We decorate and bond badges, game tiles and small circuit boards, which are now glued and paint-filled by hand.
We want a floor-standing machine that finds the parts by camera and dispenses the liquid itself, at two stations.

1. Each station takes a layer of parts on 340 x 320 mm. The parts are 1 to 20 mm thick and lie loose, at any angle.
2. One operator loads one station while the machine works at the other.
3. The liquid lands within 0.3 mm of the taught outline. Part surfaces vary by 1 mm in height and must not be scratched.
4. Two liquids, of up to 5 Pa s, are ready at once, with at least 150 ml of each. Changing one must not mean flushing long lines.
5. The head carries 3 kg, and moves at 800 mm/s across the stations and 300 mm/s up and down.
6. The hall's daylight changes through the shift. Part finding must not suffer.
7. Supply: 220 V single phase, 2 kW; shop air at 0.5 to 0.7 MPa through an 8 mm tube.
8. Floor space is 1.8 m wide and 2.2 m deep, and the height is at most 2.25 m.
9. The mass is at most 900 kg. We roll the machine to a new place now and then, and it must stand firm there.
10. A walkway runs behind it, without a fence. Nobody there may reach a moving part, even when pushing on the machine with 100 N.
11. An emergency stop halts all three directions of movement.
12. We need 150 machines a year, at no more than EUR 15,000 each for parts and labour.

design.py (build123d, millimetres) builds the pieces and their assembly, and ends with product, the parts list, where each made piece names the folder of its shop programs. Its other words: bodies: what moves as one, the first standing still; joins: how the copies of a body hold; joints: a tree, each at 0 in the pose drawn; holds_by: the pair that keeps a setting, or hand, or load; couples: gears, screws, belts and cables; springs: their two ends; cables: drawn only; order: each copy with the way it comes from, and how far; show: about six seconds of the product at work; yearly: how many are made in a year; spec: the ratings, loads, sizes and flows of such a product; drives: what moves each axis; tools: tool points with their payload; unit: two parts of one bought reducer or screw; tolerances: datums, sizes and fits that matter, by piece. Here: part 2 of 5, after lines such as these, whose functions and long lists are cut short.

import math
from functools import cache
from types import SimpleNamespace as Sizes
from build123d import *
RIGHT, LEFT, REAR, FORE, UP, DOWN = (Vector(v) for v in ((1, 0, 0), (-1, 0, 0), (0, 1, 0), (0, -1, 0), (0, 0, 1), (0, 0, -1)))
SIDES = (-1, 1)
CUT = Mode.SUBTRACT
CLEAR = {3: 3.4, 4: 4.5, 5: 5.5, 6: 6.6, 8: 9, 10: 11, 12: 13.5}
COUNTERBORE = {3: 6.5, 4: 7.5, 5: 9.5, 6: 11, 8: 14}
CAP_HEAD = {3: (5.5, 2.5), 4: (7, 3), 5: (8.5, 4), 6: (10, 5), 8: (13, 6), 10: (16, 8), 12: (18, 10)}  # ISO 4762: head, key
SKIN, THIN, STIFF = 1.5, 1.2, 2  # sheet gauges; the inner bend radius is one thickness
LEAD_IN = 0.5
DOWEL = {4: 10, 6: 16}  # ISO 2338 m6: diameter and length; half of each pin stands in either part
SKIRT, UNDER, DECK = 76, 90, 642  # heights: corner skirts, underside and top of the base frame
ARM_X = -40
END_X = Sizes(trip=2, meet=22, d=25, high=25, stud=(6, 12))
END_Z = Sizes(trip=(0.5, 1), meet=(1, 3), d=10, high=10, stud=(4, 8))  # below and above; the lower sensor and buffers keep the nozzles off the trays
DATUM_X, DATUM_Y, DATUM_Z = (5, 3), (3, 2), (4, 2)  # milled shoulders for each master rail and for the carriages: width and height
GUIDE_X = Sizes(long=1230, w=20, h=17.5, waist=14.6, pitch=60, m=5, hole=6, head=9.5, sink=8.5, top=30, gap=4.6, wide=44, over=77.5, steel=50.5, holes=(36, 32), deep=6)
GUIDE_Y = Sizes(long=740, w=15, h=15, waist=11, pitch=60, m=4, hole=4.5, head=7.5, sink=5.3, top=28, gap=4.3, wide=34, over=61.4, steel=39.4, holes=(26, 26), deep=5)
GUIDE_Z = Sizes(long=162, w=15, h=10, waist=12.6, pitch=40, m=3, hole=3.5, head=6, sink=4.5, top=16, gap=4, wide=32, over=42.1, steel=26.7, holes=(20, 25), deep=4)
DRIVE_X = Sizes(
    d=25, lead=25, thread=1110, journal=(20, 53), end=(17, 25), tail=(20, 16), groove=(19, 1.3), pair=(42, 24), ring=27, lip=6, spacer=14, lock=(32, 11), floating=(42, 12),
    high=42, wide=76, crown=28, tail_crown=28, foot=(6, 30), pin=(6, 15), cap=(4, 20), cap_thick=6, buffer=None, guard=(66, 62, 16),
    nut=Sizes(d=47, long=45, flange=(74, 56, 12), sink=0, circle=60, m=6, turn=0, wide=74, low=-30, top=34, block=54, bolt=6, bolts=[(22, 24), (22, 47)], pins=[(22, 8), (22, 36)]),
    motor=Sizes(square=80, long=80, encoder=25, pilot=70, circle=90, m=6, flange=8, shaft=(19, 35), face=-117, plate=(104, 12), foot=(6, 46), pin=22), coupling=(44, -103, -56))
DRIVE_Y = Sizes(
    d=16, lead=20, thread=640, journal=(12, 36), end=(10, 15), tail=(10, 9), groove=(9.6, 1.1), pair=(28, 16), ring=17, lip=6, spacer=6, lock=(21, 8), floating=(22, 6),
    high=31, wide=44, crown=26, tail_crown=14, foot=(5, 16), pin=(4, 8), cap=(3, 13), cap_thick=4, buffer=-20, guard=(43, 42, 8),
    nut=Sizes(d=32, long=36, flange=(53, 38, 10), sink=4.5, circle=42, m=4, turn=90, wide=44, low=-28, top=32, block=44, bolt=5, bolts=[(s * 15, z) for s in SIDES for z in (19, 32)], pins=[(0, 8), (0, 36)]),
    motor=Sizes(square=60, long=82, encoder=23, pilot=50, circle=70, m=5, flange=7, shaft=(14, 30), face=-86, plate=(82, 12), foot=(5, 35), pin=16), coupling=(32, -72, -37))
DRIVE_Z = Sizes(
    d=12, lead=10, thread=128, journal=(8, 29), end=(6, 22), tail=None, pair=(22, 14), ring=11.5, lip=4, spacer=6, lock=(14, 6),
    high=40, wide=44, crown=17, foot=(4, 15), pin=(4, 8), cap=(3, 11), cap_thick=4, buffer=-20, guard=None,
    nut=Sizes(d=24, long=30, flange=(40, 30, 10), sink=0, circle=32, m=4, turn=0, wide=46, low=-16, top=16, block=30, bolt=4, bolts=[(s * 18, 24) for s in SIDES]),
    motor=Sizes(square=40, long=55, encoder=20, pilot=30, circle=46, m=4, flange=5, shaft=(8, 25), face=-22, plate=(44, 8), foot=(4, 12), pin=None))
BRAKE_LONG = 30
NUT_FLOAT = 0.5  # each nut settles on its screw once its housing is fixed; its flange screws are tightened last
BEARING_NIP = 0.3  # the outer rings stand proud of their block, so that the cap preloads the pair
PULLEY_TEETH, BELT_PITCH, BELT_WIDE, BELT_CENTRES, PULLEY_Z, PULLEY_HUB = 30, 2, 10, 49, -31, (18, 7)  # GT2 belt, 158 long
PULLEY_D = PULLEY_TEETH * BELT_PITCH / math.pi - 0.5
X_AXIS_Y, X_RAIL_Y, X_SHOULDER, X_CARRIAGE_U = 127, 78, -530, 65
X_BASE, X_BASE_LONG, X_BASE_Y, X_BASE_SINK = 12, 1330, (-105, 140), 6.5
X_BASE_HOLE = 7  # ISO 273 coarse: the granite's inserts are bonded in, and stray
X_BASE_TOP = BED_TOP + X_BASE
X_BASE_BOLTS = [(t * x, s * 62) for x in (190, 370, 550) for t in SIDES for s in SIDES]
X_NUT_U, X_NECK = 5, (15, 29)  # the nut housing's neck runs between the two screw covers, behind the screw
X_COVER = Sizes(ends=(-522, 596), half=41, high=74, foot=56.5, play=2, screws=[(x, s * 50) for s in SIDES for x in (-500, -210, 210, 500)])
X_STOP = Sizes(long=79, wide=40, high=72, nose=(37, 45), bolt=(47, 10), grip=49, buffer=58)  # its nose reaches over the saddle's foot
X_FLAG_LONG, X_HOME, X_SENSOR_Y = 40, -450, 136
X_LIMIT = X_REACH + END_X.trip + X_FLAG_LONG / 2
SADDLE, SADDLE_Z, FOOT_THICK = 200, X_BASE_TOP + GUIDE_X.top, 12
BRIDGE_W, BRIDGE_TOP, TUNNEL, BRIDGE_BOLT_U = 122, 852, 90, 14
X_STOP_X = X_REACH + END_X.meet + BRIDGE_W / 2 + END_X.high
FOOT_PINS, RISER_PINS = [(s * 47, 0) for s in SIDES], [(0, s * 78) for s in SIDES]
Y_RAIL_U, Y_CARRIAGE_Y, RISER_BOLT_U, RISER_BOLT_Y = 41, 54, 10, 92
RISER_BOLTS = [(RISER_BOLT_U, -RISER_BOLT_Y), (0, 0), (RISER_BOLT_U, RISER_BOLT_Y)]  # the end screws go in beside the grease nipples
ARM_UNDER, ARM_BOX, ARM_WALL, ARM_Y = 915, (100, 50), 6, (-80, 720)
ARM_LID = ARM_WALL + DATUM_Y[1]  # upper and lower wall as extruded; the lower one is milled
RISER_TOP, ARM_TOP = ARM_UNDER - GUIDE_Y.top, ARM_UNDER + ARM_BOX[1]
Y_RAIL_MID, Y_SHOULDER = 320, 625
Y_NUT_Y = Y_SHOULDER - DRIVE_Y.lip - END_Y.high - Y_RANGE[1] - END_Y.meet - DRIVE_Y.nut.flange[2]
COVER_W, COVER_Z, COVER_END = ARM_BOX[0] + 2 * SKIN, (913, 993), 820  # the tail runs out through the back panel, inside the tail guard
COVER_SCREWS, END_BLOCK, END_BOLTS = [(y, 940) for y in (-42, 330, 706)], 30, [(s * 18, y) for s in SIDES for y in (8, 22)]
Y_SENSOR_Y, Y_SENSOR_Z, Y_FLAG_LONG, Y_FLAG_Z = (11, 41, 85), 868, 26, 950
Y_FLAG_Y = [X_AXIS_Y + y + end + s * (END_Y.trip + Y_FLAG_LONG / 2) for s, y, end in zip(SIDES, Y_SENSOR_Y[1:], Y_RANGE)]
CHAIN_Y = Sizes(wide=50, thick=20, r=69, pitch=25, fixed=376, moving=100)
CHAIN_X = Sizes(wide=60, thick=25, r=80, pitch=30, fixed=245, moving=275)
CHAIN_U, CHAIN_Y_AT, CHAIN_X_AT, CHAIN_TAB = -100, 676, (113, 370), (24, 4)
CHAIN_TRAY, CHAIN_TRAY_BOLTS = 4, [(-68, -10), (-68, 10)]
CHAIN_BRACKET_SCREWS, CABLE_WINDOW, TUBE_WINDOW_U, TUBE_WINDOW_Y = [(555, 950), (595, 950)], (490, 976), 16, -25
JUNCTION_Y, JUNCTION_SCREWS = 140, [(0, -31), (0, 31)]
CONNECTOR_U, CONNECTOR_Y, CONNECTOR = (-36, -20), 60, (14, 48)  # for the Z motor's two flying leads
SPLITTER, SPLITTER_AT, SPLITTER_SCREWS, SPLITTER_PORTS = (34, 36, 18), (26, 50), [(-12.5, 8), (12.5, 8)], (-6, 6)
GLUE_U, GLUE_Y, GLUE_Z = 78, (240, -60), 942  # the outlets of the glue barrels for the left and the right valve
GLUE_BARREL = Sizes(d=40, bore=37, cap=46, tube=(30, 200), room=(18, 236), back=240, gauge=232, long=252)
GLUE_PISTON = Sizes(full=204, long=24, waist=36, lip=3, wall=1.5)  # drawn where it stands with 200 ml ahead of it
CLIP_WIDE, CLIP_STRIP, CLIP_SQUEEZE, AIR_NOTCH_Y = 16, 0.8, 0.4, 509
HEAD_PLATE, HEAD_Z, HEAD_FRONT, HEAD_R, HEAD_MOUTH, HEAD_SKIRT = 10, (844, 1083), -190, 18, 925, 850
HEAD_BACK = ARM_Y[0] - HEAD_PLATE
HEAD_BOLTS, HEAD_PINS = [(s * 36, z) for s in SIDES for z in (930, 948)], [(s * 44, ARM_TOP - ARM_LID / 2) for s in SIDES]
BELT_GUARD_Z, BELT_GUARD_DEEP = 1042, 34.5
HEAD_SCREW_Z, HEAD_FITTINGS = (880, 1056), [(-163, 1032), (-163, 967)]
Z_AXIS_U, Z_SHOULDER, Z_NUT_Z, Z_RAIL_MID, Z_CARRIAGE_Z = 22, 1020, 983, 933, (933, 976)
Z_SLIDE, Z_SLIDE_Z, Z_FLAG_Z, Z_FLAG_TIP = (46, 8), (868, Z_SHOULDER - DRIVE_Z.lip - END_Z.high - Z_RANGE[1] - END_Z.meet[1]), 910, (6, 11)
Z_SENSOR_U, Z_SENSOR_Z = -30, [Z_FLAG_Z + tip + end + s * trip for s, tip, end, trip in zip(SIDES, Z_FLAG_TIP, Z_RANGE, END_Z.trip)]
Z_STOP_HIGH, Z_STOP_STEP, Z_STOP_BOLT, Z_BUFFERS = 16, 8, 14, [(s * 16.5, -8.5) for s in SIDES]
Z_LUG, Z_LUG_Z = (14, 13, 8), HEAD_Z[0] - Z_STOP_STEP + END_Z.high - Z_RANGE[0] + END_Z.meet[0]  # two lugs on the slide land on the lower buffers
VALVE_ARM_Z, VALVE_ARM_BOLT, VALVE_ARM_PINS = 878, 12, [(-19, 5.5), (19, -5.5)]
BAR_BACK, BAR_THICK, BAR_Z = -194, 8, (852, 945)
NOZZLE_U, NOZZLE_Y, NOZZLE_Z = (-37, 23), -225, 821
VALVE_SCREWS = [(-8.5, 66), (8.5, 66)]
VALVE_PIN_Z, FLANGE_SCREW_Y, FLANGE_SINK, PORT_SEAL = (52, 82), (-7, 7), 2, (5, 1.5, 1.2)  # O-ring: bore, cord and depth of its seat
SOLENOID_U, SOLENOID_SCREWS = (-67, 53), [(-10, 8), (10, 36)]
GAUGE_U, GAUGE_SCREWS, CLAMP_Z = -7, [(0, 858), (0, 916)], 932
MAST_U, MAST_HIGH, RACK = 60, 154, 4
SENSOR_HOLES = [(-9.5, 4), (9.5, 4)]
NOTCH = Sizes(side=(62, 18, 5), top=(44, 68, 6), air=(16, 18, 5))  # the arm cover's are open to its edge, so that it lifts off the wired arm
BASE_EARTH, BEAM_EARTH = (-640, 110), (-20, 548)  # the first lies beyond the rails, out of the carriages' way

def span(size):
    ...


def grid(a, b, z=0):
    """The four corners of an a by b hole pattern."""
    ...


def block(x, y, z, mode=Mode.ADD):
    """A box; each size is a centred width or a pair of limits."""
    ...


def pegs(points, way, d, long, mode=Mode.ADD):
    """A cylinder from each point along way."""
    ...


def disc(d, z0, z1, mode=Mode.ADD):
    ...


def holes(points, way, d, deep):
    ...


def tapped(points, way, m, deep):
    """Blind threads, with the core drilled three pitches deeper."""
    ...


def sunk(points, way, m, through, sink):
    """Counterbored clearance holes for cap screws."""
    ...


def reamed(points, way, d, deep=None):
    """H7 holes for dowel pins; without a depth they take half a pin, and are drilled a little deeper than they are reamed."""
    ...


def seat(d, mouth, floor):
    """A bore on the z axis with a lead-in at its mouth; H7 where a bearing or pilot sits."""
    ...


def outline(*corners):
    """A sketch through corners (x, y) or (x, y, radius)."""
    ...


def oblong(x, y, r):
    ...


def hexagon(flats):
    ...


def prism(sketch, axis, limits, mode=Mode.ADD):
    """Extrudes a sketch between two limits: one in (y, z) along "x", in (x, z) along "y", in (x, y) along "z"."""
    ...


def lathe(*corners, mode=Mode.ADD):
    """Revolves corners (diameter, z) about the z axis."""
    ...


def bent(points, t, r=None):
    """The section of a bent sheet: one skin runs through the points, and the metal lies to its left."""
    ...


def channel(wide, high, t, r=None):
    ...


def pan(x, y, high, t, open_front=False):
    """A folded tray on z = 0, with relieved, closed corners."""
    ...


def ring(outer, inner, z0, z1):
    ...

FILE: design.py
# ================================================================ guides and screw drives
def rail_section(g, play):
    w, n, h = g.w / 2 + play, g.waist / 2 + play, g.h
    half = [(w, -play), (w, 0.45 * h), (n, 0.58 * h), (n, 0.68 * h), (w, 0.8 * h), (w, 0.95 * h + play), (w - 0.05 * h, h + play)]
    return outline(*half, *((-y, z) for y, z in half[::-1]))


def rail_holes(g, z=0):
    count = (g.long - 14) // g.pitch + 1
    return [((k - (count - 1) / 2) * g.pitch, 0, z) for k in range(count)]


def make_rail(g):
    with BuildPart() as part:
        prism(rail_section(g, 0), "x", g.long)
        holes(rail_holes(g), UP, g.hole, g.h)
        holes(rail_holes(g, g.h), DOWN, g.head, g.sink)
    return part.part


def make_carriage(g):
    with BuildPart() as part:
        prism(oblong(g.wide, (g.gap, g.top), 0.6), "x", g.steel)
        block(g.over - 4, g.wide - 1, (g.gap, g.top - 1))  # ball-return caps
        block(g.over, g.wide - 3, (g.gap, g.top - 2))  # end seals
        if g is not GUIDE_Z:
            for end in SIDES:  # the seals' screws
                pegs([(end * g.over / 2, s * (g.wide / 2 - 5.5), g.gap + 8) for s in SIDES], RIGHT * end, 4.5, 1.2)
            prism(Pos(0, g.top - 6.5) * hexagon(7), "x", (g.over / 2, g.over / 2 + 3))  # grease nipple
            pegs([(g.over / 2, 0, g.top - 6.5)], RIGHT, 3.5, 6)
            pegs([(g.over / 2 + 5, 0, g.top - 6.5)], RIGHT, 5.5, 3)
        prism(rail_section(g, 0.15), "x", g.over, CUT)
        holes(grid(*g.holes, g.top), DOWN, g.m, g.deep)
    return part.part


def make_ball_screw(a):
    (j, j_long), (e, e_long) = a.journal, a.end
    tip = -j_long - e_long
    with BuildPart() as part:
        lathe((0, tip), (e - 1, tip), (e, tip + 0.5), (e, -j_long), (j, -j_long), (j, 0), (a.d, 0), (a.d, a.thread - 0.5), (a.d - 1, a.thread), (0, a.thread))
        if a.tail:
            disc(a.tail[0], a.thread, a.thread + a.tail[1])
            add(ring(a.d, a.groove[0], a.thread + a.floating[1], a.thread + a.floating[1] + a.groove[1]), mode=CUT)
        else:
            block(e, (e / 2 - 0.5, e), (tip, -j_long - 1), CUT)  # flat for the pulley's set screw
    return part.part


def nut_holes(a, z=0):
    turns = [math.radians(a.nut.turn + t) for t in (30, 150, 210, 330)]
    return [(a.nut.circle / 2 * math.cos(t), a.nut.circle / 2 * math.sin(t), z) for t in turns]


def make_ball_nut(a):
    d, flats, thick = a.nut.flange
    with BuildPart() as part:
        disc(d, -thick, 0)
        block(*((flats, d) if a.nut.turn else (d, flats)), (-thick, 0), Mode.INTERSECT)
        lathe((0, 0), (a.nut.d - 0.04, 0), (a.nut.d - 0.04, a.nut.long - 1), (a.nut.d - 2, a.nut.long), (0, a.nut.long))
        disc(a.d, -thick, a.nut.long, CUT)
        holes(nut_holes(a), DOWN, CLEAR[a.nut.m], thick)
        if a.nut.sink:
            holes(nut_holes(a, -thick), UP, COUNTERBORE[a.nut.m], a.nut.sink)
    return part.part


def housing_bolts(a, y):
    return [(x, y, z) for x, z in a.nut.bolts]


def housing_pins(a):
    return [(x, a.nut.top, z) for x, z in a.nut.pins]


def nut_housing(a, bore, deep):
    with BuildPart() as part:
        prism(oblong(a.nut.wide, (a.nut.low, a.nut.top), 1), "z", (0, a.nut.block))
        seat(bore, 0, deep)
        tapped(nut_holes(a), UP, a.nut.m, 2 * a.nut.m)
    return part.part


def make_x_nut_housing():
    nut = DRIVE_X.nut
    with BuildPart() as part:
        add(nut_housing(DRIVE_X, nut.d + NUT_FLOAT, nut.block))
        for s, x in zip(SIDES, X_NECK):
            block((x, s * nut.wide), (nut.flange[1] / 2, nut.top), (0, nut.block), CUT)
        tapped(housing_bolts(DRIVE_X, nut.top), FORE, nut.bolt, 14)
        reamed(housing_pins(DRIVE_X), FORE, 6)
    return part.part


def make_y_nut_housing():
    """Its closed end meets the front buffer."""
    nut = DRIVE_Y.nut
    with BuildPart() as part:
        add(nut_housing(DRIVE_Y, nut.d + NUT_FLOAT, nut.long + 1))
        disc(DRIVE_Y.d + 3, 0, nut.block, CUT)
        tapped(housing_bolts(DRIVE_Y, nut.top), FORE, nut.bolt, 10)
        reamed(housing_pins(DRIVE_Y), FORE, 6)
    return part.part


def make_z_nut_housing():
    """The nut's screws are left snug on the bench. The slide is run up to centre the nut, then down, where a key tightens them."""
    nut = DRIVE_Z.nut
    with BuildPart() as part:
        add(nut_housing(DRIVE_Z, nut.d + NUT_FLOAT, nut.block))
        holes(housing_bolts(DRIVE_Z, nut.low), REAR, CLEAR[nut.bolt], nut.top - nut.low)
    return part.part


def thrust_pins(a):
    return [(s * a.pin[1], -a.high, (a.lip - a.pair[1]) / 2) for s in SIDES]


def motor_pins(a):
    return [(s * a.motor.pin, -a.high, a.motor.plate[1] / 2) for s in SIDES]


def guard_holes(a):
    return [(s * a.guard[2], a.crown, 0) for s in SIDES]


def thrust_feet(a):
    return [(s * a.foot[1], -a.high, (a.lip - a.pair[1]) / 2) for s in SIDES]


def tail_feet(a):
    return [(s * a.foot[1], -a.high, a.thread + a.floating[1] / 2 - 2) for s in SIDES]


def motor_feet(a):
    return [(s * a.motor.foot[1], -a.high, a.motor.plate[1] / 2) for s in SIDES]


def cap_holes(a, z):
    return grid(2 * a.cap[1], 2 * a.cap[1], z)


def motor_holes(a, z=0):
    side = a.motor.circle / math.sqrt(2)
    return grid(side, side, z)


X_BLOCK_GRIP = 30


def block_feet(a, points):
    """The X blocks are bolted from above, so that they come off with the base in place."""
    if a is DRIVE_X:
        holes(points, REAR, a.foot[0] + 1, X_BLOCK_GRIP)
        holes([(x, y + X_BLOCK_GRIP, z) for x, y, z in points], REAR, COUNTERBORE[a.foot[0]], a.high + a.crown)
    else:
        tapped(points, REAR, a.foot[0], 12)


def thrust_block(a):
    outer, wide = a.pair
    with BuildPart() as part:
        prism(oblong(a.wide, (-a.high, a.crown), 1), "z", (BEARING_NIP - wide, a.lip))
        seat(outer, BEARING_NIP - wide, 0)
        disc(outer - 5, 0, a.lip, CUT)
        tapped(cap_holes(a, BEARING_NIP - wide), UP, a.cap[0], 8)
        block_feet(a, thrust_feet(a))
        reamed(thrust_pins(a), REAR, a.pin[0])
        if a.buffer:
            tapped([(0, a.buffer, a.lip)], DOWN, 4, 10)
        if a.guard:
            tapped(guard_holes(a), FORE, 3, 7.5)
    return part.part


def tail_block(a):
    """The floating bearing slides in a plain through bore. The block is tightened last, with the nut run up to it."""
    face, back = a.thread - 6, a.thread + a.floating[1] + 2
    with BuildPart() as part:
        prism(oblong(a.wide, (-a.high, a.tail_crown), 1), "z", (0, back - face))
        seat(a.floating[0], back - face, 0)
        block_feet(a, [(x, y, z - face) for x, y, z in tail_feet(a)])
        if a.buffer:
            holes([(0, a.buffer, 0)], UP, 4, back - face)
    return part.part


def bearing_cap(a):
    """It bears on the outer rings only. Its screws are tightened crosswise: M4 to 1.2 N m, M3 to 0.6 N m."""
    side = 2 * a.cap[1] + 3 * a.cap[0] + 2
    with BuildPart() as part:
        prism(oblong(side, side, 3), "z", (-a.cap_thick, 0))
        disc(a.pair[0] - 5, -a.cap_thick, 0, CUT)
        holes(cap_holes(a, 0), DOWN, CLEAR[a.cap[0]], a.cap_thick)
    return part.part


def spacer_sizes(a):
    return a.ring, a.journal[0] + 0.1, a.spacer


def spacer(a):
    outer, inner, long = spacer_sizes(a)
    with BuildPart() as part:
        add(ring(outer, inner, -long, 0))
    return part.part


def motor_plate(a):
    m = a.motor
    with BuildPart() as part:
        prism(oblong(m.plate[0], (-a.high, m.square / 2 + 2), 1), "z", (0, m.plate[1]))
        seat(m.pilot, 0, m.plate[1])
        holes(motor_holes(a), UP, m.m, m.plate[1])
        tapped(motor_feet(a), REAR, m.foot[0], 12)
        if m.pin:
            reamed(motor_pins(a), REAR, a.pin[0])
    return part.part


def coupling_guard(a):
    """A channel over the coupling, screwed to the thrust block by its tongue."""
    wide, deep, screw = a.guard
    with BuildPart() as part:
        prism(Pos(0, a.crown + SKIN) * Rot(Z=180) * channel(wide, deep, SKIN), "z", (a.motor.face + a.motor.plate[1] + 2, -a.pair[1] - 1))
        block(2 * screw + 12, (a.crown, a.crown + SKIN), (-a.pair[1] - 1, a.lip - 0.5))
        holes(guard_holes(a), REAR, CLEAR[3], SKIN)
    return part.part


def make_x_coupling_guard():
    return coupling_guard(DRIVE_X)


def make_y_coupling_guard():
    return coupling_guard(DRIVE_Y)


def make_x_thrust_block():
    return thrust_block(DRIVE_X)


def make_y_thrust_block():
    return thrust_block(DRIVE_Y)


def make_z_thrust_block():
    return thrust_block(DRIVE_Z)


def make_x_tail_block():
    return tail_block(DRIVE_X)


def make_y_tail_block():
    return tail_block(DRIVE_Y)


def make_x_bearing_cap():
    return bearing_cap(DRIVE_X)


def make_y_bearing_cap():
    return bearing_cap(DRIVE_Y)


def make_z_bearing_cap():
    return bearing_cap(DRIVE_Z)


def make_x_spacer():
    return spacer(DRIVE_X)


def make_y_spacer():
    return spacer(DRIVE_Y)


def make_z_spacer():
    return spacer(DRIVE_Z)


def make_x_motor_plate():
    return motor_plate(DRIVE_X)


def make_y_motor_plate():
    return motor_plate(DRIVE_Y)


def make_z_motor_plate():
    return motor_plate(DRIVE_Z)


def make_pair_inner(a):
    return ring(a.ring, a.journal[0], -a.pair[1], 0)


def make_pair_outer(a):
    return ring(a.pair[0], a.ring + 1, -a.pair[1], 0)


def tail_ring(a):
    return round(a.tail[0] + 0.32 * (a.floating[0] - a.tail[0]), 1)


def make_tail_inner(a):
    return ring(tail_ring(a), a.tail[0], 0, a.floating[1])


def make_tail_outer(a):
    return ring(a.floating[0], tail_ring(a) + 0.6, 0, a.floating[1])


def make_circlip(a):
    d, wide = a.groove
    with BuildPart() as part:
        add(ring(d + 4.5, d, 0, wide - 0.1))
        block(2, (0, d), (0, wide), CUT)
    return part.part


def make_lock_nut(a):
    d, long = a.lock
    with BuildPart() as part:
        add(ring(d, a.journal[0], -long, 0))
        block(d - 2, d - 2, (-long, 0), Mode.INTERSECT)
    return part.part


def make_coupling(a):
    """Two half-shell hubs, which lift off their shafts sideways, and two disc packs, which take 0.15 of offset."""
    d, z0, z1 = a.coupling
    middle = (z0 + z1) / 2
    with BuildPart() as part:
        disc(d, z0, z1)
        for s in SIDES:
            add(ring(d, d - 6, middle + 2 * s, middle + 4 * s), mode=CUT)
        disc(a.motor.shaft[0], z0, middle, CUT)
        disc(a.end[0], middle, z1, CUT)
        for hub in ((z0, middle - 6), (middle + 6, z1)):
            block(1, d, hub, CUT)
            holes([(d / 2, s * 0.35 * d, sum(hub) / 2) for s in SIDES], LEFT, 0.17 * d, 0.35 * d)
    return part.part


def motor_section(m):
    """Square, with the corners cut back for the screws and their key."""
    h, n = m.square / 2, m.circle / math.sqrt(8) - CAP_HEAD[m.m][0] / 2 - 1
    quarter = [(h, n), (n, n, 3), (n, h)]
    return outline(*((c * x - s * y, s * x + c * y, *r) for c, s in ((1, 0), (0, 1), (-1, 0), (0, -1)) for x, y, *r in quarter))


def make_stator(a):
    m = a.motor
    with BuildPart() as part:
        prism(oblong(m.square, m.square, 2), "z", (-m.flange, 0))
        prism(motor_section(m), "z", (-m.long, -m.flange))
        disc(m.pilot - 0.04, 0, 2.5)
        block(16, (m.square / 2, m.square / 2 + 10), (4 - m.long, 22 - m.long))  # keyed power socket; on the Z motor, the outlet of a flying lead
        holes(motor_holes(a), DOWN, CLEAR[m.m], m.flange)
        disc(m.square / 2 + 1, 12 - m.long, -14, CUT)
        disc(m.shaft[0] + 0.1, -m.long, 2.5, CUT)
    return part.part


def make_rotor(a):
    m = a.motor
    with BuildPart() as part:
        disc(m.shaft[0], 1 - m.long, m.shaft[1])
        chamfer(part.edges().filter_by(GeomType.CIRCLE), LEAD_IN)
        disc(m.square / 2, 12.1 - m.long, -14.1)
        if not a.tail:
            block(m.shaft[0], (m.shaft[0] / 2 - 0.5, m.shaft[0]), (8, m.shaft[1]), CUT)
    return part.part


def make_encoder(a):
    m = a.motor
    with BuildPart() as part:
        prism(motor_section(m), "z", (-m.encoder, 0))
        block(14, (m.square / 2, m.square / 2 + 10), (3 - m.encoder, -4))  # keyed encoder socket; on the Z motor, the outlet of a flying lead
    return part.part


def make_z_brake():
    with BuildPart() as part:
        prism(motor_section(DRIVE_Z.motor), "z", (-BRAKE_LONG, 0))
    return part.part


def make_pulley(bore):
    hub, high = PULLEY_HUB
    top, flange = high + BELT_WIDE + 3, PULLEY_D + 5
    with BuildPart() as part:
        lathe((bore, 0), (hub, 0), (hub, high), (flange, high), (flange, high + 1), (PULLEY_D, high + 1), (PULLEY_D, top - 1), (flange, top - 1), (flange, top), (bore, top))
        with Locations((0, 0, high + 1)), PolarLocations(PULLEY_D / 2 - 0.2, PULLEY_TEETH):
            Cylinder(0.55, BELT_WIDE + 1, align=(Align.CENTER, Align.CENTER, Align.MIN), mode=CUT)
        holes([(0, 0, high / 2)], REAR, 3, hub)
    return part.part


def make_belt():
    with BuildPart() as part:
        with BuildSketch():
            SlotCenterToCenter(BELT_CENTRES, PULLEY_D + 1.4)
            SlotCenterToCenter(BELT_CENTRES, PULLEY_D, mode=CUT)
        extrude(amount=BELT_WIDE)
    return part.part


def make_buffer(end):
    m, long = end.stud
    with BuildPart() as part:
        lathe((0, -long), (m, -long), (m, 0), (end.d, 0), (end.d, end.high, 1), (0, end.high))
    return part.part


def make_slot_sensor():
    """Lies on z = 0 with its fork toward +y; the flag passes along x."""
    with BuildPart() as part:
        block(26, (0, 8), (0, 4))
        block(12, (0, 22), (0, 13))
        block(12, (13, 22), (4, 9), CUT)
        holes(SENSOR_HOLES, UP, CLEAR[3], 4)
    return part.part


# Where the drives and guides lie
X_SCREW = Plane((X_SHOULDER, X_AXIS_Y, X_BASE_TOP + DRIVE_X.high), REAR, RIGHT).location
Y_SCREW = Plane((ARM_X, Y_SHOULDER, ARM_UNDER - DRIVE_Y.high), LEFT, FORE).location
Z_SCREW = Plane((ARM_X + Z_AXIS_U, HEAD_BACK - DRIVE_Z.high, Z_SHOULDER), RIGHT, DOWN).location
X_NUT = X_SCREW * Pos(Z=ARM_X + X_NUT_U - X_SHOULDER)
Y_NUT = Y_SCREW * Pos(Z=Y_SHOULDER - Y_NUT_Y)
Z_NUT = Z_SCREW * Pos(Z=Z_SHOULDER - Z_NUT_Z)
X_MOTOR = X_SCREW * Pos(Z=DRIVE_X.motor.face)
Y_MOTOR = Y_SCREW * Pos(Z=DRIVE_Y.motor.face)
Z_MOTOR = Z_SCREW * Pos(-BELT_CENTRES, 0, DRIVE_Z.motor.face) * Rot(Y=180)
Y_STATOR, Z_STATOR = Y_MOTOR * Rot(Z=180), Z_MOTOR * Rot(Z=180)  # turned so that their sockets face the cables
PULLEYS = [Z_SCREW * Pos(x, 0, PULLEY_Z) * Rot(Y=180) for x in (0, -BELT_CENTRES)]
BASE = Pos(0, X_AXIS_Y, X_BASE_TOP)
BRIDGE = Pos(ARM_X, X_AXIS_Y, BRIDGE_TOP)
ARM = Pos(ARM_X, 0, ARM_UNDER)
HEAD = Pos(ARM_X, HEAD_BACK, HEAD_Z[0])
SLIDE = Pos(ARM_X + Z_AXIS_U, HEAD_BACK - GUIDE_Z.top, Z_SLIDE_Z[0])
BAR = Pos(ARM_X, BAR_BACK - BAR_THICK, BAR_Z[0])
X_RAILS = [BASE * Pos(0, s * X_RAIL_Y) for s in SIDES]
# The X and Y carriages' grease nipples face the saddle's ends, where a gun reaches them along the rail
X_CARRIAGES = [rail * Pos(ARM_X + s * X_CARRIAGE_U, 0) * Rot(Z=90 - 90 * s) for rail in X_RAILS for s in SIDES]
Y_RAILS = [Plane((ARM_X + s * Y_RAIL_U, Y_RAIL_MID, ARM_UNDER), REAR, DOWN).location for s in SIDES]
Y_CARRIAGES = [rail * Pos(X_AXIS_Y + s * Y_CARRIAGE_Y - Y_RAIL_MID, 0) * Rot(Z=90 - 90 * s) for rail in Y_RAILS for s in SIDES]
Z_RAIL = Plane((ARM_X + Z_AXIS_U, HEAD_BACK, Z_RAIL_MID), UP, FORE).location
Z_CARRIAGES = [Z_RAIL * Pos(z - Z_RAIL_MID, 0) for z in Z_CARRIAGE_Z]
SADDLE_FEET = [Pos(ARM_X, X_AXIS_Y + s * X_RAIL_Y, SADDLE_Z + FOOT_THICK) for s in SIDES]
RISERS = [BRIDGE * Pos(s * Y_RAIL_U, 0) * Rot(Z=90 + 90 * s) for s in SIDES]
X_STOPS = [BASE * Pos(s * X_STOP_X, -X_RAIL_Y) * Rot(Z=90 - 90 * s) for s in SIDES]
X_SENSORS = [BASE * Pos(x, X_SENSOR_Y) * Rot(Z=180) for x in (-X_LIMIT, X_HOME, X_LIMIT)]
Y_SENSORS = [Plane((ARM_X - BRIDGE_W / 2, X_AXIS_Y + y, Y_SENSOR_Z), FORE, LEFT).location for y in Y_SENSOR_Y]
Z_SENSORS = [Plane((ARM_X + Z_SENSOR_U, HEAD_BACK, z), DOWN, FORE).location for z in Z_SENSOR_Z]
X_CHAIN = Pos(*CHAIN_X_AT, DECK + STIFF + CHAIN_X.r)
Y_CHAIN = Pos(ARM_X + CHAIN_U, CHAIN_Y_AT, SADDLE_Z + FOOT_THICK + CHAIN_TRAY + CHAIN_Y.r) * Rot(Z=90)


def spots(places, points, within=Location()):
    """A hole pattern on each of the places, in the coordinates of the piece that lies at within."""
    places = places if isinstance(places, list) else [places]
    return [(within.inverse() * place * Pos(*p)).position for place in places for p in points]

# ================================================================ X axis and saddle
def make_x_base():
    """The front rail is pushed against the shoulder; the rear rail is tightened as the saddle runs along it."""
    under, edge = BASE * Pos(Z=X_BASE), -X_RAIL_Y - GUIDE_X.w / 2
    with BuildPart() as part:
        prism(oblong(X_BASE_LONG, X_BASE_Y, 3), "z", (-X_BASE, 0))
        block(GUIDE_X.long, (edge - DATUM_X[0], edge), (0, DATUM_X[1]))
        holes(spots(X_RAILS, rail_holes(GUIDE_X), BASE), DOWN, 5, X_BASE)
        holes(spots(X_STOPS, x_stop_bolts(0), BASE), DOWN, 8, X_BASE)
        holes(X_BASE_BOLTS, DOWN, X_BASE_HOLE, X_BASE)
        holes(X_BASE_BOLTS, DOWN, COUNTERBORE[6], X_BASE_SINK)
        holes([BASE_EARTH, *X_COVER.screws], DOWN, 4, X_BASE)
        holes(spots(X_SENSORS, SENSOR_HOLES, BASE), DOWN, 3, X_BASE)
        holes(spots(X_SCREW, thrust_feet(DRIVE_X) + tail_feet(DRIVE_X), BASE), DOWN, 6, X_BASE)
        sunk(spots(X_MOTOR, motor_feet(DRIVE_X), under), UP, 6, X_BASE, X_BASE_SINK)
        reamed(spots(X_SCREW, thrust_pins(DRIVE_X), BASE) + spots(X_MOTOR, motor_pins(DRIVE_X), BASE), DOWN, DRIVE_X.pin[0], X_BASE)
    return part.part


def screw_cover(side):
    c, lip = X_COVER, X_NECK[side > 0] + side * X_COVER.play
    with BuildPart() as part:
        prism(bent([(side * c.foot, SKIN), (side * c.half, SKIN), (side * c.half, c.high), (lip, c.high)][::side], SKIN), "x", c.ends)
        holes([(x, y) for x, y in c.screws if side * y > 0], UP, CLEAR[4], SKIN)
    return part.part


def make_front_screw_cover():
    return screw_cover(-1)


def make_rear_screw_cover():
    return screw_cover(1)


def x_stop_bolts(z):
    return [(X_STOP.bolt[0], s * X_STOP.bolt[1], z) for s in SIDES]


def make_x_stop():
    s, (reach, under) = X_STOP, X_STOP.nose
    with BuildPart() as part:
        prism(outline((0, under, 1), (reach, under, 7), (reach, 0, 1), (s.long, 0, 1), (s.long, s.high, 1), (0, s.high, 1)), "y", s.wide)
        sunk(x_stop_bolts(s.high), DOWN, 8, s.high, s.high - s.grip)
        tapped([(0, 0, s.buffer)], RIGHT, END_X.stud[0], END_X.stud[1] + 2)
    return part.part


FLAG_HOLES = (-6, 6)
BRIDGE_BOLTS = grid(2 * BRIDGE_BOLT_U, 20)


def make_saddle_foot():
    with BuildPart() as part:
        prism(oblong(SADDLE, (-GUIDE_X.wide / 2 - DATUM_X[0], GUIDE_X.wide / 2), 2), "z", (-FOOT_THICK - DATUM_X[1], 0))
        block(SADDLE, GUIDE_X.wide, (-FOOT_THICK - DATUM_X[1], -FOOT_THICK), CUT)
        reamed(FOOT_PINS, DOWN, 6, FOOT_THICK)
        sunk([(s * X_CARRIAGE_U + x, y) for s in SIDES for x, y, _ in grid(*GUIDE_X.holes)], DOWN, 5, FOOT_THICK, 5.3)
        holes(BRIDGE_BOLTS, DOWN, 6, FOOT_THICK)
        holes(CHAIN_TRAY_BOLTS, DOWN, 4, FOOT_THICK)
        tapped([(x, GUIDE_X.wide / 2, -FOOT_THICK / 2) for x in FLAG_HOLES], FORE, 3, 8)
    return part.part


BRIDGE_HIGH, BRIDGE_GRIP = BRIDGE_TOP - SADDLE_Z - FOOT_THICK, 25
BRIDGE_WEB = BRIDGE_TOP - X_BASE_TOP - DRIVE_X.high - DRIVE_X.nut.top


def make_saddle_bridge():
    with BuildPart() as part:
        prism(oblong(BRIDGE_W, SADDLE, 2), "z", (-BRIDGE_HIGH, 0))
        block(BRIDGE_W, TUNNEL, (-BRIDGE_HIGH, -BRIDGE_WEB), CUT)
        sunk([(x, s * X_RAIL_Y + y) for s in SIDES for x, y, _ in BRIDGE_BOLTS], DOWN, 6, BRIDGE_HIGH, BRIDGE_HIGH - BRIDGE_GRIP)
        sunk(spots(X_NUT, housing_bolts(DRIVE_X, DRIVE_X.nut.top + BRIDGE_WEB), BRIDGE), DOWN, 6, BRIDGE_WEB, 6.5)
        reamed(spots(X_NUT, housing_pins(DRIVE_X), BRIDGE), UP, 6, BRIDGE_WEB)
        reamed(spots(Y_NUT, housing_pins(DRIVE_Y), BRIDGE), DOWN, 6, BRIDGE_WEB)
        reamed(spots(SADDLE_FEET, FOOT_PINS, BRIDGE), UP, 6)
        reamed(spots(RISERS, RISER_PINS, BRIDGE), DOWN, 6)
        sunk(spots(Y_NUT, housing_bolts(DRIVE_Y, DRIVE_Y.nut.top + BRIDGE_WEB), BRIDGE), UP, 5, BRIDGE_WEB, 6)
        tapped(spots(RISERS, RISER_BOLTS, BRIDGE), DOWN, 6, BRIDGE_WEB)
    return part.part


RISER_HIGH, RISER_GRIP, CARRIAGE_GRIP = RISER_TOP - BRIDGE_TOP, 19, 15.7


def make_riser():
    half = GUIDE_Y.wide / 2
    with BuildPart() as part:
        prism(oblong((-half - DATUM_Y[0], half + 1), SADDLE, 2), "z", (0, RISER_HIGH + DATUM_Y[1]))
        block((-half, half + 1), SADDLE, (RISER_HIGH, RISER_HIGH + DATUM_Y[1]), CUT)
        reamed(RISER_PINS, UP, 6, RISER_HIGH)
        sunk([(x, y, RISER_HIGH) for x, y in RISER_BOLTS], DOWN, 6, RISER_HIGH, RISER_HIGH - RISER_GRIP)
        sunk([(x, s * Y_CARRIAGE_Y + y) for s in SIDES for x, y, _ in grid(*GUIDE_Y.holes)], UP, 4, RISER_HIGH, RISER_HIGH - CARRIAGE_GRIP)
        tapped(spots(Y_SENSORS, SENSOR_HOLES, RISERS[0]), RIGHT, 3, 7)
    return part.part


def make_x_flag():
    drop = SADDLE_Z + FOOT_THICK / 2 - X_BASE_TOP - 5.75
    with BuildPart() as part:
        prism(bent([(0, 5), (0, -drop), (21, -drop)], SKIN), "x", X_FLAG_LONG)
        holes([(x, 0, 0) for x in FLAG_HOLES], REAR, CLEAR[3], SKIN)
    return part.part


def chain_holes(c, run, z=0):
    return [(-run - CHAIN_TAB[0] / 2, s * (c.wide / 2 - 10), z) for s in SIDES]


def chain_part(c, moving):
    """A cable chain about the centre of its loop, which points to +x: the run that lies still, or the loop with the run that travels."""
    inner = c.r - c.thick
    turns = round(math.pi * (c.r - c.thick / 2) / c.pitch)
    links = [Pos(-x, 0, 0) for x in range(c.pitch // 2, c.fixed - 8, c.pitch)] + [Rot(Y=-180 * (k + 0.5) / turns) for k in range(turns)]
    links += [Pos(-x, 0, 0) * Rot(Y=180) for x in range(c.pitch // 2, c.moving - 8, c.pitch)]
    with BuildPart() as part:
        pegs([(0, -c.wide / 2, 0)], REAR, 2 * c.r, c.wide)
        holes([(0, -c.wide / 2, 0)], REAR, 2 * inner, c.wide)
        block((-c.r, 0), c.wide, 2 * c.r, CUT)
        block((-c.fixed, 0), c.wide, (-c.r, -inner))
        block((-c.moving, 0), c.wide, (inner, c.r))
        block(4 * c.fixed, c.wide - 6, 2 * c.r, CUT)
        with Locations(*links):
            for level in ((0.5 - c.r, 2.5 - c.r), (-inner - 2.5, -inner - 0.5)):  # cross bars
                block(c.pitch / 2, c.wide - 5, level)
            for s in SIDES:  # the joints between the side plates
                block((c.pitch / 2 - 3, c.pitch / 2 - 1.5), (s * (c.wide / 2 - 1), s * c.wide), (-c.r - 1, 2 - inner), CUT)
        tab = (c.r - CHAIN_TAB[1], c.r) if c is CHAIN_X else (inner, inner + CHAIN_TAB[1])
        for run, level in ((c.fixed, (-c.r, CHAIN_TAB[1] - c.r)), (c.moving, tab)):
            block((-run - CHAIN_TAB[0], 2 - run), c.wide, level)
            holes(chain_holes(c, run, level[0]), UP, 4 if level[1] == c.r else CLEAR[4], CHAIN_TAB[1])
        block(4 * c.fixed, 2 * c.wide, (-c.r - 1, 0.3 - inner) if moving else (-inner, c.r + 1), CUT)  # two rigid halves
    return part.solids().sort_by(SortBy.VOLUME)[-1]


def make_chain_tray():
    place = SADDLE_FEET[1]
    left, right = CHAIN_U - CHAIN_Y.wide / 2 - 16, -BRIDGE_W / 2 - 1
    with BuildPart() as part:
        prism(oblong((left, right), (-20, 215), 3), "z", (0, CHAIN_TRAY))
        holes(CHAIN_TRAY_BOLTS + spots(X_CHAIN, chain_holes(CHAIN_X, CHAIN_X.moving, CHAIN_X.r), place), UP, CLEAR[4], CHAIN_TRAY)
        holes(spots(Y_CHAIN, chain_holes(CHAIN_Y, CHAIN_Y.fixed, -CHAIN_Y.r), place), DOWN, 4, CHAIN_TRAY)
    return part.part


# ================================================================ arm
Y_FLAG_SCREWS = [(y + step, Y_FLAG_Z) for y in Y_FLAG_Y for step in FLAG_HOLES]
CLIP_SCREWS = [(y + end - s * CLIP_WIDE / 2, GLUE_Z) for y in GLUE_Y for s, end in zip(SIDES, GLUE_BARREL.tube)]
JUNCTION, AIR_SPLITTER, *CONNECTORS = (ARM * Pos(u, y, ARM_BOX[1]) for u, y in ((0, JUNCTION_Y), SPLITTER_AT, *((u, CONNECTOR_Y) for u in CONNECTOR_U)))
CHAIN_BRACKET = Pos(ARM_X - ARM_BOX[0] / 2, CHAIN_Y_AT - CHAIN_Y.moving, Y_CHAIN.position.Z + CHAIN_Y.r - CHAIN_Y.thick)
CHAIN_BRACKET_ENDS, NOTCH_Z = (-80, 35), ARM_TOP + 1


def arm_side_holes(side, half, points, d, deep):
    holes([(side * half, y, z - ARM_UNDER) for y, z in points], LEFT * side, d, deep)


def make_beam():
    """Underside, shoulder and front end are milled in one setting. The left rail lies on the shoulder; the right is tightened as the arm runs."""
    (wide, high), edge = ARM_BOX, GUIDE_Y.w / 2 - Y_RAIL_U
    with BuildPart() as part:
        block(wide, ARM_Y, (0, high))
        block(wide - 2 * ARM_WALL, ARM_Y, (ARM_WALL, high - ARM_LID), CUT)
        block((edge, edge + DATUM_Y[0]), [Y_RAIL_MID + y for y in span(GUIDE_Y.long)], (-DATUM_Y[1], 0))
        holes(spots(Y_RAILS, rail_holes(GUIDE_Y), ARM), UP, 4, ARM_WALL)
        feet = spots(Y_SCREW, thrust_feet(DRIVE_Y) + tail_feet(DRIVE_Y), ARM) + spots(Y_MOTOR, motor_feet(DRIVE_Y), ARM)
        holes(feet + [(u, ARM_Y[0] + y) for u, y in END_BOLTS], UP, CLEAR[5], ARM_WALL)
        holes([p + UP * high for p in feet], DOWN, COUNTERBORE[6], ARM_LID)  # screws and key pass the upper wall
        reamed(spots(Y_SCREW, thrust_pins(DRIVE_Y), ARM) + spots(Y_MOTOR, motor_pins(DRIVE_Y), ARM), UP, DRIVE_Y.pin[0], ARM_WALL)
        reamed([(u, ARM_Y[0], z - ARM_UNDER) for u, z in HEAD_PINS], REAR, 4, DOWEL[4] / 2 + 1)
        holes(spots([JUNCTION, *CONNECTORS], JUNCTION_SCREWS, ARM) + spots(AIR_SPLITTER, SPLITTER_SCREWS, ARM), DOWN, 3, ARM_LID)
        holes([(*BEAM_EARTH, high)], DOWN, 4, ARM_LID)
        for side, points, m in ((1, COVER_SCREWS + CLIP_SCREWS, 4), (-1, COVER_SCREWS + CHAIN_BRACKET_SCREWS, 4), (-1, Y_FLAG_SCREWS, 3)):
            arm_side_holes(side, wide / 2, points, m, ARM_WALL)
    return part.part


def make_end_block():
    wide, high = ARM_BOX[0] - 2 * ARM_WALL, ARM_BOX[1] - ARM_WALL - ARM_LID
    with BuildPart() as part:
        prism(oblong(wide - 0.6, (0, high - 0.6), 2), "y", (0, END_BLOCK))
        tapped([(u, 0, z - ARM_UNDER - ARM_WALL) for u, z in HEAD_BOLTS], REAR, 6, 15)
        tapped(END_BOLTS, UP, 5, 12)
    return part.part


def make_arm_cover():
    """Lies on its top, so that x is reversed. It is notched round the cables, both flags and the chain bracket, which stay on the beam."""
    deep = COVER_Z[1] - COVER_Z[0]
    with BuildPart() as shell:
        pan(COVER_W, COVER_END - ARM_Y[0], deep, SKIN, open_front=True)
    with BuildPart() as part:
        with Locations((0, (COVER_END + ARM_Y[0]) / 2)):
            add(shell.part)
        with Locations(Pos(Z=COVER_Z[1] - ARM_UNDER) * Rot(Y=180)):
            arm_side_holes(1, COVER_W / 2, COVER_SCREWS + CLIP_SCREWS, CLEAR[4], SKIN)
            arm_side_holes(-1, COVER_W / 2, COVER_SCREWS, CLEAR[4], SKIN)
        for side, y, (wide, high, r) in ((1, CABLE_WINDOW[0], NOTCH.side), (-1, AIR_NOTCH_Y, NOTCH.air)):
            prism(Pos(y, 0) * oblong(wide, (COVER_Z[1] - NOTCH_Z - high, 2 * deep), r), "x", (0, side * COVER_W), CUT)
        for y, (front, rear) in [(CHAIN_BRACKET.position.Y, CHAIN_BRACKET_ENDS)] + [(y, span(Y_FLAG_LONG)) for y in Y_FLAG_Y]:
            prism(oblong((y + front - 2, y + rear + 2), (COVER_Z[1] - ARM_TOP + 1, 2 * deep), 2), "x", (0, COVER_W), CUT)
        prism(Pos(-TUBE_WINDOW_U, ARM_Y[0]) * oblong(NOTCH.top[0], 2 * NOTCH.top[1], NOTCH.top[2]), "z", (0, SKIN), CUT)
    return part.part


def make_y_flag():
    reach, tip = BRIDGE_W / 2 + 5.75 - ARM_BOX[0] / 2, Y_SENSOR_Z + 15 - Y_FLAG_Z
    with BuildPart() as part:
        prism(bent([(-reach, tip), (-reach, -22), (0, -22), (0, 12)], SKIN), "y", Y_FLAG_LONG)
        holes([(0, y, 0) for y in FLAG_HOLES], LEFT, CLEAR[3], SKIN)
    return part.part


def make_chain_bracket():
    _, y0, z0 = CHAIN_BRACKET.position
    with BuildPart() as part:
        prism(bent([(CHAIN_U - CHAIN_Y.wide / 2 + ARM_BOX[0] / 2, -STIFF), (0, -STIFF), (0, 34)], STIFF), "y", CHAIN_BRACKET_ENDS)
        holes([(0, y - y0, z - z0) for y, z in CHAIN_BRACKET_SCREWS], LEFT, CLEAR[4], STIFF)
        holes(spots(Y_CHAIN, chain_holes(CHAIN_Y, CHAIN_Y.moving, CHAIN_Y.r - CHAIN_Y.thick), CHAIN_BRACKET), DOWN, CLEAR[4], STIFF)
    return part.part


# ================================================================ head
HEAD_HIGH = HEAD_Z[1] - HEAD_Z[0]
HEAD_CABLE_HOLE = (-22, 978, 24)  # u, z, diameter


def make_head_plate():
    wide, top = ARM_BOX[0] / 2 - 0.25, HEAD_HIGH - SKIN - 0.5
    behind, edge = HEAD * Pos(Y=-HEAD_PLATE), Z_AXIS_U - GUIDE_Z.w / 2
    with BuildPart() as part:
        prism(outline((-wide, 0, 1), (wide, 0, 1), (wide, top, HEAD_R), (-wide, top, HEAD_R)), "y", (0, HEAD_PLATE))
        block((edge - DATUM_Z[0], edge), (-DATUM_Z[1], 0), [Z_RAIL_MID - HEAD_Z[0] + z for z in span(GUIDE_Z.long - 10)])
        reamed([(u, 0, z - HEAD_Z[0]) for u, z in HEAD_PINS] + spots(Z_SCREW, thrust_pins(DRIVE_Z), HEAD), REAR, 4, HEAD_PLATE)
        sunk([(u, 0, z - HEAD_Z[0]) for u, z in HEAD_BOLTS], REAR, 6, HEAD_PLATE, 6.5)
        holes(spots(Z_RAIL, rail_holes(GUIDE_Z), HEAD) + spots(Z_SENSORS, SENSOR_HOLES, HEAD), REAR, 3, HEAD_PLATE)
        sunk(spots(Z_SCREW, thrust_feet(DRIVE_Z), behind), FORE, 4, HEAD_PLATE, 4)
        sunk(spots(Z_MOTOR, motor_feet(DRIVE_Z), behind), FORE, 5, HEAD_PLATE, 4)  # a size up: the motor slides to tension the belt
        holes([(HEAD_CABLE_HOLE[0], 0, HEAD_CABLE_HOLE[1] - HEAD_Z[0])], REAR, HEAD_CABLE_HOLE[2], HEAD_PLATE)
        tapped([(Z_AXIS_U + s * Z_STOP_BOLT, HEAD_PLATE / 2) for s in SIDES], UP, 4, 11)
        for s in SIDES:
            tapped([(s * wide, HEAD_PLATE / 2, z - HEAD_Z[0]) for z in HEAD_SCREW_Z], LEFT * s, 3, 6)
    return part.part


def make_z_stop():
    with BuildPart() as part:
        prism(oblong(Z_SLIDE[0], (1.5 - GUIDE_Z.top, HEAD_PLATE), 2), "z", (-Z_STOP_HIGH, 0))
        block(Z_SLIDE[0], (-GUIDE_Z.top, 0), (-Z_STOP_STEP, 0), CUT)
        holes([(s * Z_STOP_BOLT, HEAD_PLATE / 2) for s in SIDES], DOWN, CLEAR[4], Z_STOP_HIGH)
        holes(Z_BUFFERS, DOWN, END_Z.stud[0], Z_STOP_HIGH)
    return part.part


def make_z_slide():
    wide, thick = Z_SLIDE
    with BuildPart() as part:
        prism(oblong(wide, (0, Z_SLIDE_Z[1] - Z_SLIDE_Z[0]), 1), "y", (-thick, 0))
        with Locations((0, 0, Z_LUG_Z - Z_SLIDE_Z[0])):
            for s in SIDES:
                block((s * wide / 2, s * (wide / 2 - Z_LUG[0])), (0, Z_LUG[1]), (0, Z_LUG[2]))
        with Locations(*((0, 0, z - Z_SLIDE_Z[0]) for z in Z_CARRIAGE_Z)):
            block((-wide / 2, -GUIDE_Z.wide / 2), (0, DATUM_Z[1]), 16)
        reamed([(x, -thick, VALVE_ARM_Z - Z_SLIDE_Z[0] + z) for x, z in VALVE_ARM_PINS], REAR, 4, thick)
        sunk(spots(Z_CARRIAGES, grid(*GUIDE_Z.holes, GUIDE_Z.top + thick), SLIDE), REAR, 3, thick, 3.3)
        holes(spots(Z_NUT, housing_bolts(DRIVE_Z, DRIVE_Z.nut.low), SLIDE), REAR, 4, thick)
        sunk([(s * VALVE_ARM_BOLT, 0, VALVE_ARM_Z - Z_SLIDE_Z[0]) for s in SIDES], FORE, 5, thick, 5)
        tapped([(-wide / 2, -thick / 2, Z_FLAG_Z + z - Z_SLIDE_Z[0]) for z in FLAG_HOLES], RIGHT, 3, 8)
    return part.part


def make_z_flag():
    reach = GUIDE_Z.top - 5.75
    with BuildPart() as part:
        prism(bent([(0, -9), (0, reach), (-14.5, reach)], SKIN), "z", 2 * Z_FLAG_TIP[1])
        block(30, (2, reach), (-Z_FLAG_TIP[1], Z_FLAG_TIP[0]), CUT)
        holes([(0, -Z_SLIDE[1] / 2, z) for z in FLAG_HOLES], LEFT, CLEAR[3], SKIN)
    return part.part


def make_valve_arm():
    long = HEAD_BACK - GUIDE_Z.top - Z_SLIDE[1] - BAR_BACK
    with BuildPart() as part:
        prism(oblong(Z_SLIDE[0], (0, long), 1), "z", 20)
        holes([(0, 34, -10)], UP, 30, 20)
        holes([(0, Z_SCREW.position.Y - BAR_BACK, -10)], UP, DRIVE_Z.d + 2, 20)  # the screw's end dips in here
        for y, way in ((0, REAR), (long, FORE)):
            tapped([(s * VALVE_ARM_BOLT, y, 0) for s in SIDES], way, 5, 11)
            reamed([(x, y, z) for x, z in VALVE_ARM_PINS], way, 4)
    return part.part


VALVES = [Pos(ARM_X + u, NOZZLE_Y, NOZZLE_Z) for u in NOZZLE_U]
SOLENOID, SOLENOID_PORT, PUSH_IN = (36, 24, 46), 20, (4.2, 6)
SOLENOIDS = [BAR * Pos(u, -SOLENOID[1] / 2) * Rot(Z=90 + 90 * s) for s, u in zip(SIDES, SOLENOID_U)]  # each is flanged to its valve, and comes off with it
SOLENOID_BOLTS = [(u - s * x, 0, z) for s, u in zip(SIDES, SOLENOID_U) for x, z in SOLENOID_SCREWS]
VALVE_BACK = BAR_BACK - BAR_THICK - NOZZLE_Y
VALVE_PINS = [(0, VALVE_BACK, z) for z in VALVE_PIN_Z]
CLAMP_SCREWS = (-12, 12)


def make_valve_bar():
    high = BAR_Z[1] - BAR_Z[0]
    with BuildPart() as part:
        prism(outline((-84, 0, 2), (95, 0, 2), (95, 36, 2), (78, 36, 11), (78, high, 2), (-84, high, 2)), "y", (0, BAR_THICK))
        sunk([(Z_AXIS_U + s * VALVE_ARM_BOLT, 0, VALVE_ARM_Z - BAR_Z[0]) for s in SIDES], REAR, 5, BAR_THICK, 5)
        holes(spots(VALVES, [(x, VALVE_BACK, z) for x, z in VALVE_SCREWS], BAR), REAR, 3, BAR_THICK)
        holes(SOLENOID_BOLTS, REAR, 3, BAR_THICK)
        reamed(spots(VALVES, VALVE_PINS, BAR), REAR, 4, BAR_THICK)
        reamed([(Z_AXIS_U + x, BAR_THICK, VALVE_ARM_Z - BAR_Z[0] + z) for x, z in VALVE_ARM_PINS], FORE, 4, BAR_THICK)
        holes([(GAUGE_U + x, 0, z - BAR_Z[0]) for x, z in GAUGE_SCREWS + [(x, CLAMP_Z) for x in CLAMP_SCREWS]], REAR, 3, BAR_THICK)
        tapped([(MAST_U, BAR_THICK / 2, high)], DOWN, 4, 10)
    return part.part


def make_lead_clamp():
    with BuildPart() as part:
        block(34, (-14, 0), 10)
        block(16, (-4, 0), 10, CUT)
        holes([(x, 0, 0) for x in CLAMP_SCREWS], FORE, CLEAR[3], 14)
    return part.part


MAST_D, MAST_THREAD = 8, 10


def make_mast():
    with BuildPart() as part:
        disc(MAST_D, 0, MAST_HIGH)
        tapped([(0, 0, 0)], UP, 4, MAST_THREAD)
        tapped([(0, 0, MAST_HIGH)], DOWN, 4, MAST_THREAD)
    return part.part


def make_tube_rack():
    with BuildPart() as part:
        prism(oblong((-18, 62), (-16, 6), 5), "z", (0, RACK))
        disc(CLEAR[4], 0, RACK, CUT)
        holes([(x, -5) for x in (18, 34, 50)], UP, 9, RACK)
    return part.part


def make_head_cover():
    half, low = COVER_W / 2, HEAD_SKIRT - HEAD_Z[0]
    with BuildPart() as part:
        prism(bent([(half, low), (half, HEAD_HIGH), (-half, HEAD_HIGH), (-half, low)], SKIN, HEAD_R - SKIN), "y", (HEAD_FRONT + SKIN - HEAD_BACK, HEAD_PLATE))
        holes([(half, HEAD_PLATE / 2, z - HEAD_Z[0]) for z in HEAD_SCREW_Z], LEFT, CLEAR[3], COVER_W)
        holes([(half, y - HEAD_BACK, z - HEAD_Z[0]) for y, z in HEAD_FITTINGS], LEFT, 8.3, COVER_W)
    return part.part


def make_belt_guard():
    """A shelf inside the head cover, which keeps fingers from the belt."""
    with BuildPart() as part:
        prism(oblong(ARM_BOX[0] - 2, (0, BELT_GUARD_DEEP), 1), "z", (0, SKIN))
    return part.part


def make_head_front():
    half, high = COVER_W / 2, HEAD_Z[1] - HEAD_MOUTH
    with BuildPart() as part:
        prism(outline((-half, 0), (half, 0), (half, high, HEAD_R), (-half, high, HEAD_R)), "y", (0, SKIN))
    return part.part


# ================================================================ bought: jet valve, about its nozzle's tip
VALVE_FRONT, VALVE_INLET, VALVE_SPRING_Z, ORIFICE, NEEDLE_STROKE = -12, (18, 25), (79, 104), 0.5, 1
VALVE_WIDE, VALVE_AIR, PISTON_PORT = 24, (VALVE_BACK - SOLENOID[1] / 2, 59), 73.5  # a flange port on either side; the spare one is plugged
SOLENOID_OUTLET = NOZZLE_Z + VALVE_AIR[1] - BAR_Z[0]
FLANGE_SCREWS = [(-SOLENOID[0] / 2, y, SOLENOID_OUTLET) for y in FLANGE_SCREW_Y]


def make_valve_cylinder():
    with BuildPart() as part:
        prism(oblong(VALVE_WIDE, (VALVE_FRONT, VALVE_BACK), 0.5), "z", (44, 88))
        disc(16, 72, 88, CUT)
        disc(3.1, 44, 72, CUT)
        disc(12, 44, 52, CUT)
        holes([(0, VALVE_AIR[0], PISTON_PORT)], FORE, 1.8, VALVE_AIR[0])
        holes([(0, *VALVE_AIR)], UP, 2.2, PISTON_PORT - VALVE_AIR[1] + 2)
        reamed(VALVE_PINS, FORE, 4)
        for s in SIDES:
            holes([(s * VALVE_WIDE / 2, *VALVE_AIR)], LEFT * s, 2.5, VALVE_WIDE)
            holes([(s * VALVE_WIDE / 2, *VALVE_AIR)], LEFT * s, *PUSH_IN)
            holes([(s * VALVE_WIDE / 2, VALVE_AIR[0] + y, VALVE_AIR[1]) for y in FLANGE_SCREW_Y], LEFT * s, 3, 7.5)
        holes([(x, VALVE_FRONT, z) for x, z in VALVE_SCREWS], REAR, CLEAR[3], VALVE_BACK - VALVE_FRONT)
    return part.part


def make_valve_chamber():
    with BuildPart() as part:
        lathe((0, 17), (14, 17), (14, 33), (22, 33), (22, 44), (12, 44), (12, 49), (0, 49))
        pegs([(0, 0, VALVE_INLET[1])], FORE, 7, VALVE_INLET[0])
        disc(4.5, 17, 49, CUT)
        disc(8, 17, 22, CUT)
        holes([(0, 0, VALVE_INLET[1])], FORE, 2.5, VALVE_INLET[0])
    return part.part


def make_valve_nozzle():
    with BuildPart() as part:
        prism(hexagon(13), "z", (7, 17))
        lathe((0, 0), (2, 0), (4, 3), (11, 4), (11, 7), (0, 7))
        disc(8, 17, 21)
        disc(4.5, 6, 21, CUT)
        disc(ORIFICE, 0, 6, CUT)
    return part.part


def make_valve_needle():
    with BuildPart() as part:
        lathe((0, 6), (1, 6), (3, 8), (3, 75), (15.9, 75), (15.9, 79), (6, 79), (6, 83), (0, 83))
    return part.part


def make_valve_adjuster():
    with BuildPart() as part:
        lathe((11, 80), (16, 80), (16, 88), (19, 88), (19, 95), (15, 96), (15, 108), (11, 109), (11, 116), (14, 117), (14, 139), (12, 140), (0, 140), (0, 104), (11, 104))
        with Locations((0, 0, 126)), PolarLocations(7.3, 16):
            Cylinder(0.8, 14, align=(Align.CENTER, Align.CENTER, Align.MIN), mode=CUT)
    return part.part


def make_solenoid_valve():
    wide, deep, high = SOLENOID
    with BuildPart() as part:
        prism(oblong(wide, deep, 2), "z", (0, high))
        for s in SIDES:
            block(wide - 10, (s * deep / 2, s * (deep / 2 - 1)), (15, 29), CUT)
        holes([(x, deep / 2, z) for x, z in SOLENOID_SCREWS], FORE, CLEAR[3], deep)
        holes([(-wide / 2, 0, SOLENOID_PORT)], RIGHT, 5, 6)  # supply
        holes([(wide / 2, 0, SOLENOID_OUTLET)], LEFT, *PUSH_IN)  # outlet
        holes([(wide / 2, 0, SOLENOID_OUTLET)], LEFT, PORT_SEAL[0] + 2 * PORT_SEAL[1], PORT_SEAL[2])
        holes(FLANGE_SCREWS, RIGHT, CLEAR[3], wide)
        holes(FLANGE_SCREWS, RIGHT, 5.8, FLANGE_SINK)
        holes([(-wide / 2, 0, 6)], RIGHT, 3, 4)  # exhaust
    return part.part


def make_solenoid_coil():
    with BuildPart() as part:
        prism(oblong(28, SOLENOID[1] - 2, 3), "z", (0, 50))
        block(12, 10, (50, 55))
    return part.part

def make_air_elbow():
    """M5 stud along -z; the push-in leg runs along +y."""
    with BuildPart() as part:
        disc(5, -4, 0)
        prism(hexagon(10), "z", (0, 8))
        pegs([(0, -8, 12)], REAR, 12, 36)
        pegs([(0, 26, 12)], REAR, 16, 11)
        holes([(0, 37, 12)], FORE, 4.2, 37)
        holes([(0, 37, 12)], FORE, 8, 6)
        disc(2, -4, 12, CUT)
    return part.part


def make_collet():
    with BuildPart() as part:
        lathe((4.2, -6), (8, -6), (8, 0), (14, 0), (14, 5), (4.2, 5))
    return part.part


def make_fluid_cock():
    """A straight-through cock with its knob; M8 stud along -z."""
    with BuildPart() as part:
        disc(8, -8, 0)
        prism(hexagon(14), "z", (0, 6))
        lathe((0, 6), (17, 6), (17, 26), (7, 27), (7, 33), (13, 33), (13, 42), (0, 42))
        pegs([(-22, 0, 17)], RIGHT, 11, 44)
        holes([(-22, 0, 17)], RIGHT, 4.2, 44)
    return part.part


def make_flow_control():
    """The same body, for air."""
    return make_fluid_cock()


def make_port_seal():
    bore, cord, _ = PORT_SEAL
    with BuildPart() as part:
        Torus((bore + cord) / 2, cord / 2)
    return part.part


def make_air_splitter():
    (wide, long, high), z = SPLITTER, CABLE_WINDOW[1] - ARM_TOP
    with BuildPart() as part:
        prism(oblong(wide, long, 3), "z", (0, high))
        holes([(0, long / 2, z)], FORE, 8.2, long / 2)
        holes([(x, -long / 2, z) for x in SPLITTER_PORTS], REAR, PUSH_IN[0], long / 2)
        block(18, 5, (z - 3, z + 3), CUT)
        holes(SPLITTER_SCREWS, UP, CLEAR[3], high)
    return part.part


def make_glue_barrel():
    """From its Luer outlet at z = 0 to the air coupling; the rear cap carries a gauge, and vents before it comes free."""
    b, (front, rear) = GLUE_BARREL, GLUE_BARREL.tube
    with BuildPart() as part:
        lathe((0, 0), (8, 0), (8, 14), (b.cap, 14, 2), (b.cap, front), (b.d, front), (b.d, rear), (b.cap, rear), (b.cap, b.back, 2), (12, b.back), (12, b.long), (0, b.long))
        pegs([(0, 0, b.gauge)], REAR, 10, b.cap / 2 + 3)
        pegs([(0, b.cap / 2 + 2, b.gauge)], REAR, 23, 10)
        disc(b.bore, *b.room, CUT)
        disc(2.5, 0, b.long, CUT)
    return part.part


def make_glue_piston():
    """The barrel's follower: its two wiper lips keep the air from the glue, so that the barrel empties lying down. It is bled, outlet up, when filled."""
    p, d = GLUE_PISTON, GLUE_BARREL.bore
    with BuildPart() as part:
        lathe((0, 0), (d, 0), (d, p.lip), (p.waist, 2 * p.lip), (p.waist, p.long - 2 * p.lip), (d, p.long - p.lip), (d, p.long), (0, p.long))
        disc(p.waist - 2 * p.wall, p.wall, p.long, CUT)
    return part.part


def make_barrel_clip():
    """A spring clip; it stands on z = 0 and opens upward."""
    d, t, centre = GLUE_BARREL.d - CLIP_SQUEEZE, CLIP_STRIP, GLUE_U - COVER_W / 2
    with BuildPart() as part:
        for skin, mode in ((t, Mode.ADD), (0, CUT)):
            pegs([(-CLIP_WIDE / 2, 0, centre)], RIGHT, d + 2 * skin, CLIP_WIDE, mode)
            block(CLIP_WIDE, 14 + 2 * skin, (t - skin, centre), mode)
            root, lip = 10 + skin, 18 + skin  # the lips flare, as a lead-in
            prism(outline((-root, centre), (root, centre), (lip, centre + d / 2 + 2), (-lip, centre + d / 2 + 2)), "x", CLIP_WIDE, mode)
        disc(CLEAR[4], 0, t, CUT)
    return part.part


def make_lead_connector():
    """A keyed, latched plug in its socket, on a screwed foot."""
    (wide, long), z = CONNECTOR, CABLE_WINDOW[1] - ARM_TOP
    with BuildPart() as part:
        block(wide, 74, (0, 2))
        block(wide, (-4, long / 2), (0, z + wide / 2))
        prism(Pos(0, z) * oblong(wide - 2, wide - 2, 1), "y", (-long / 2, 0))
        block(4, (-14, 4), (z, z + wide / 2 + 2))
        holes(JUNCTION_SCREWS, UP, CLEAR[3], 2)
    return part.part


def make_blanking_plug():
    with BuildPart() as part:
        disc(PUSH_IN[0] + 0.02, 1 - PUSH_IN[1], 0)
        disc(6, 0, 3)
    return part.part
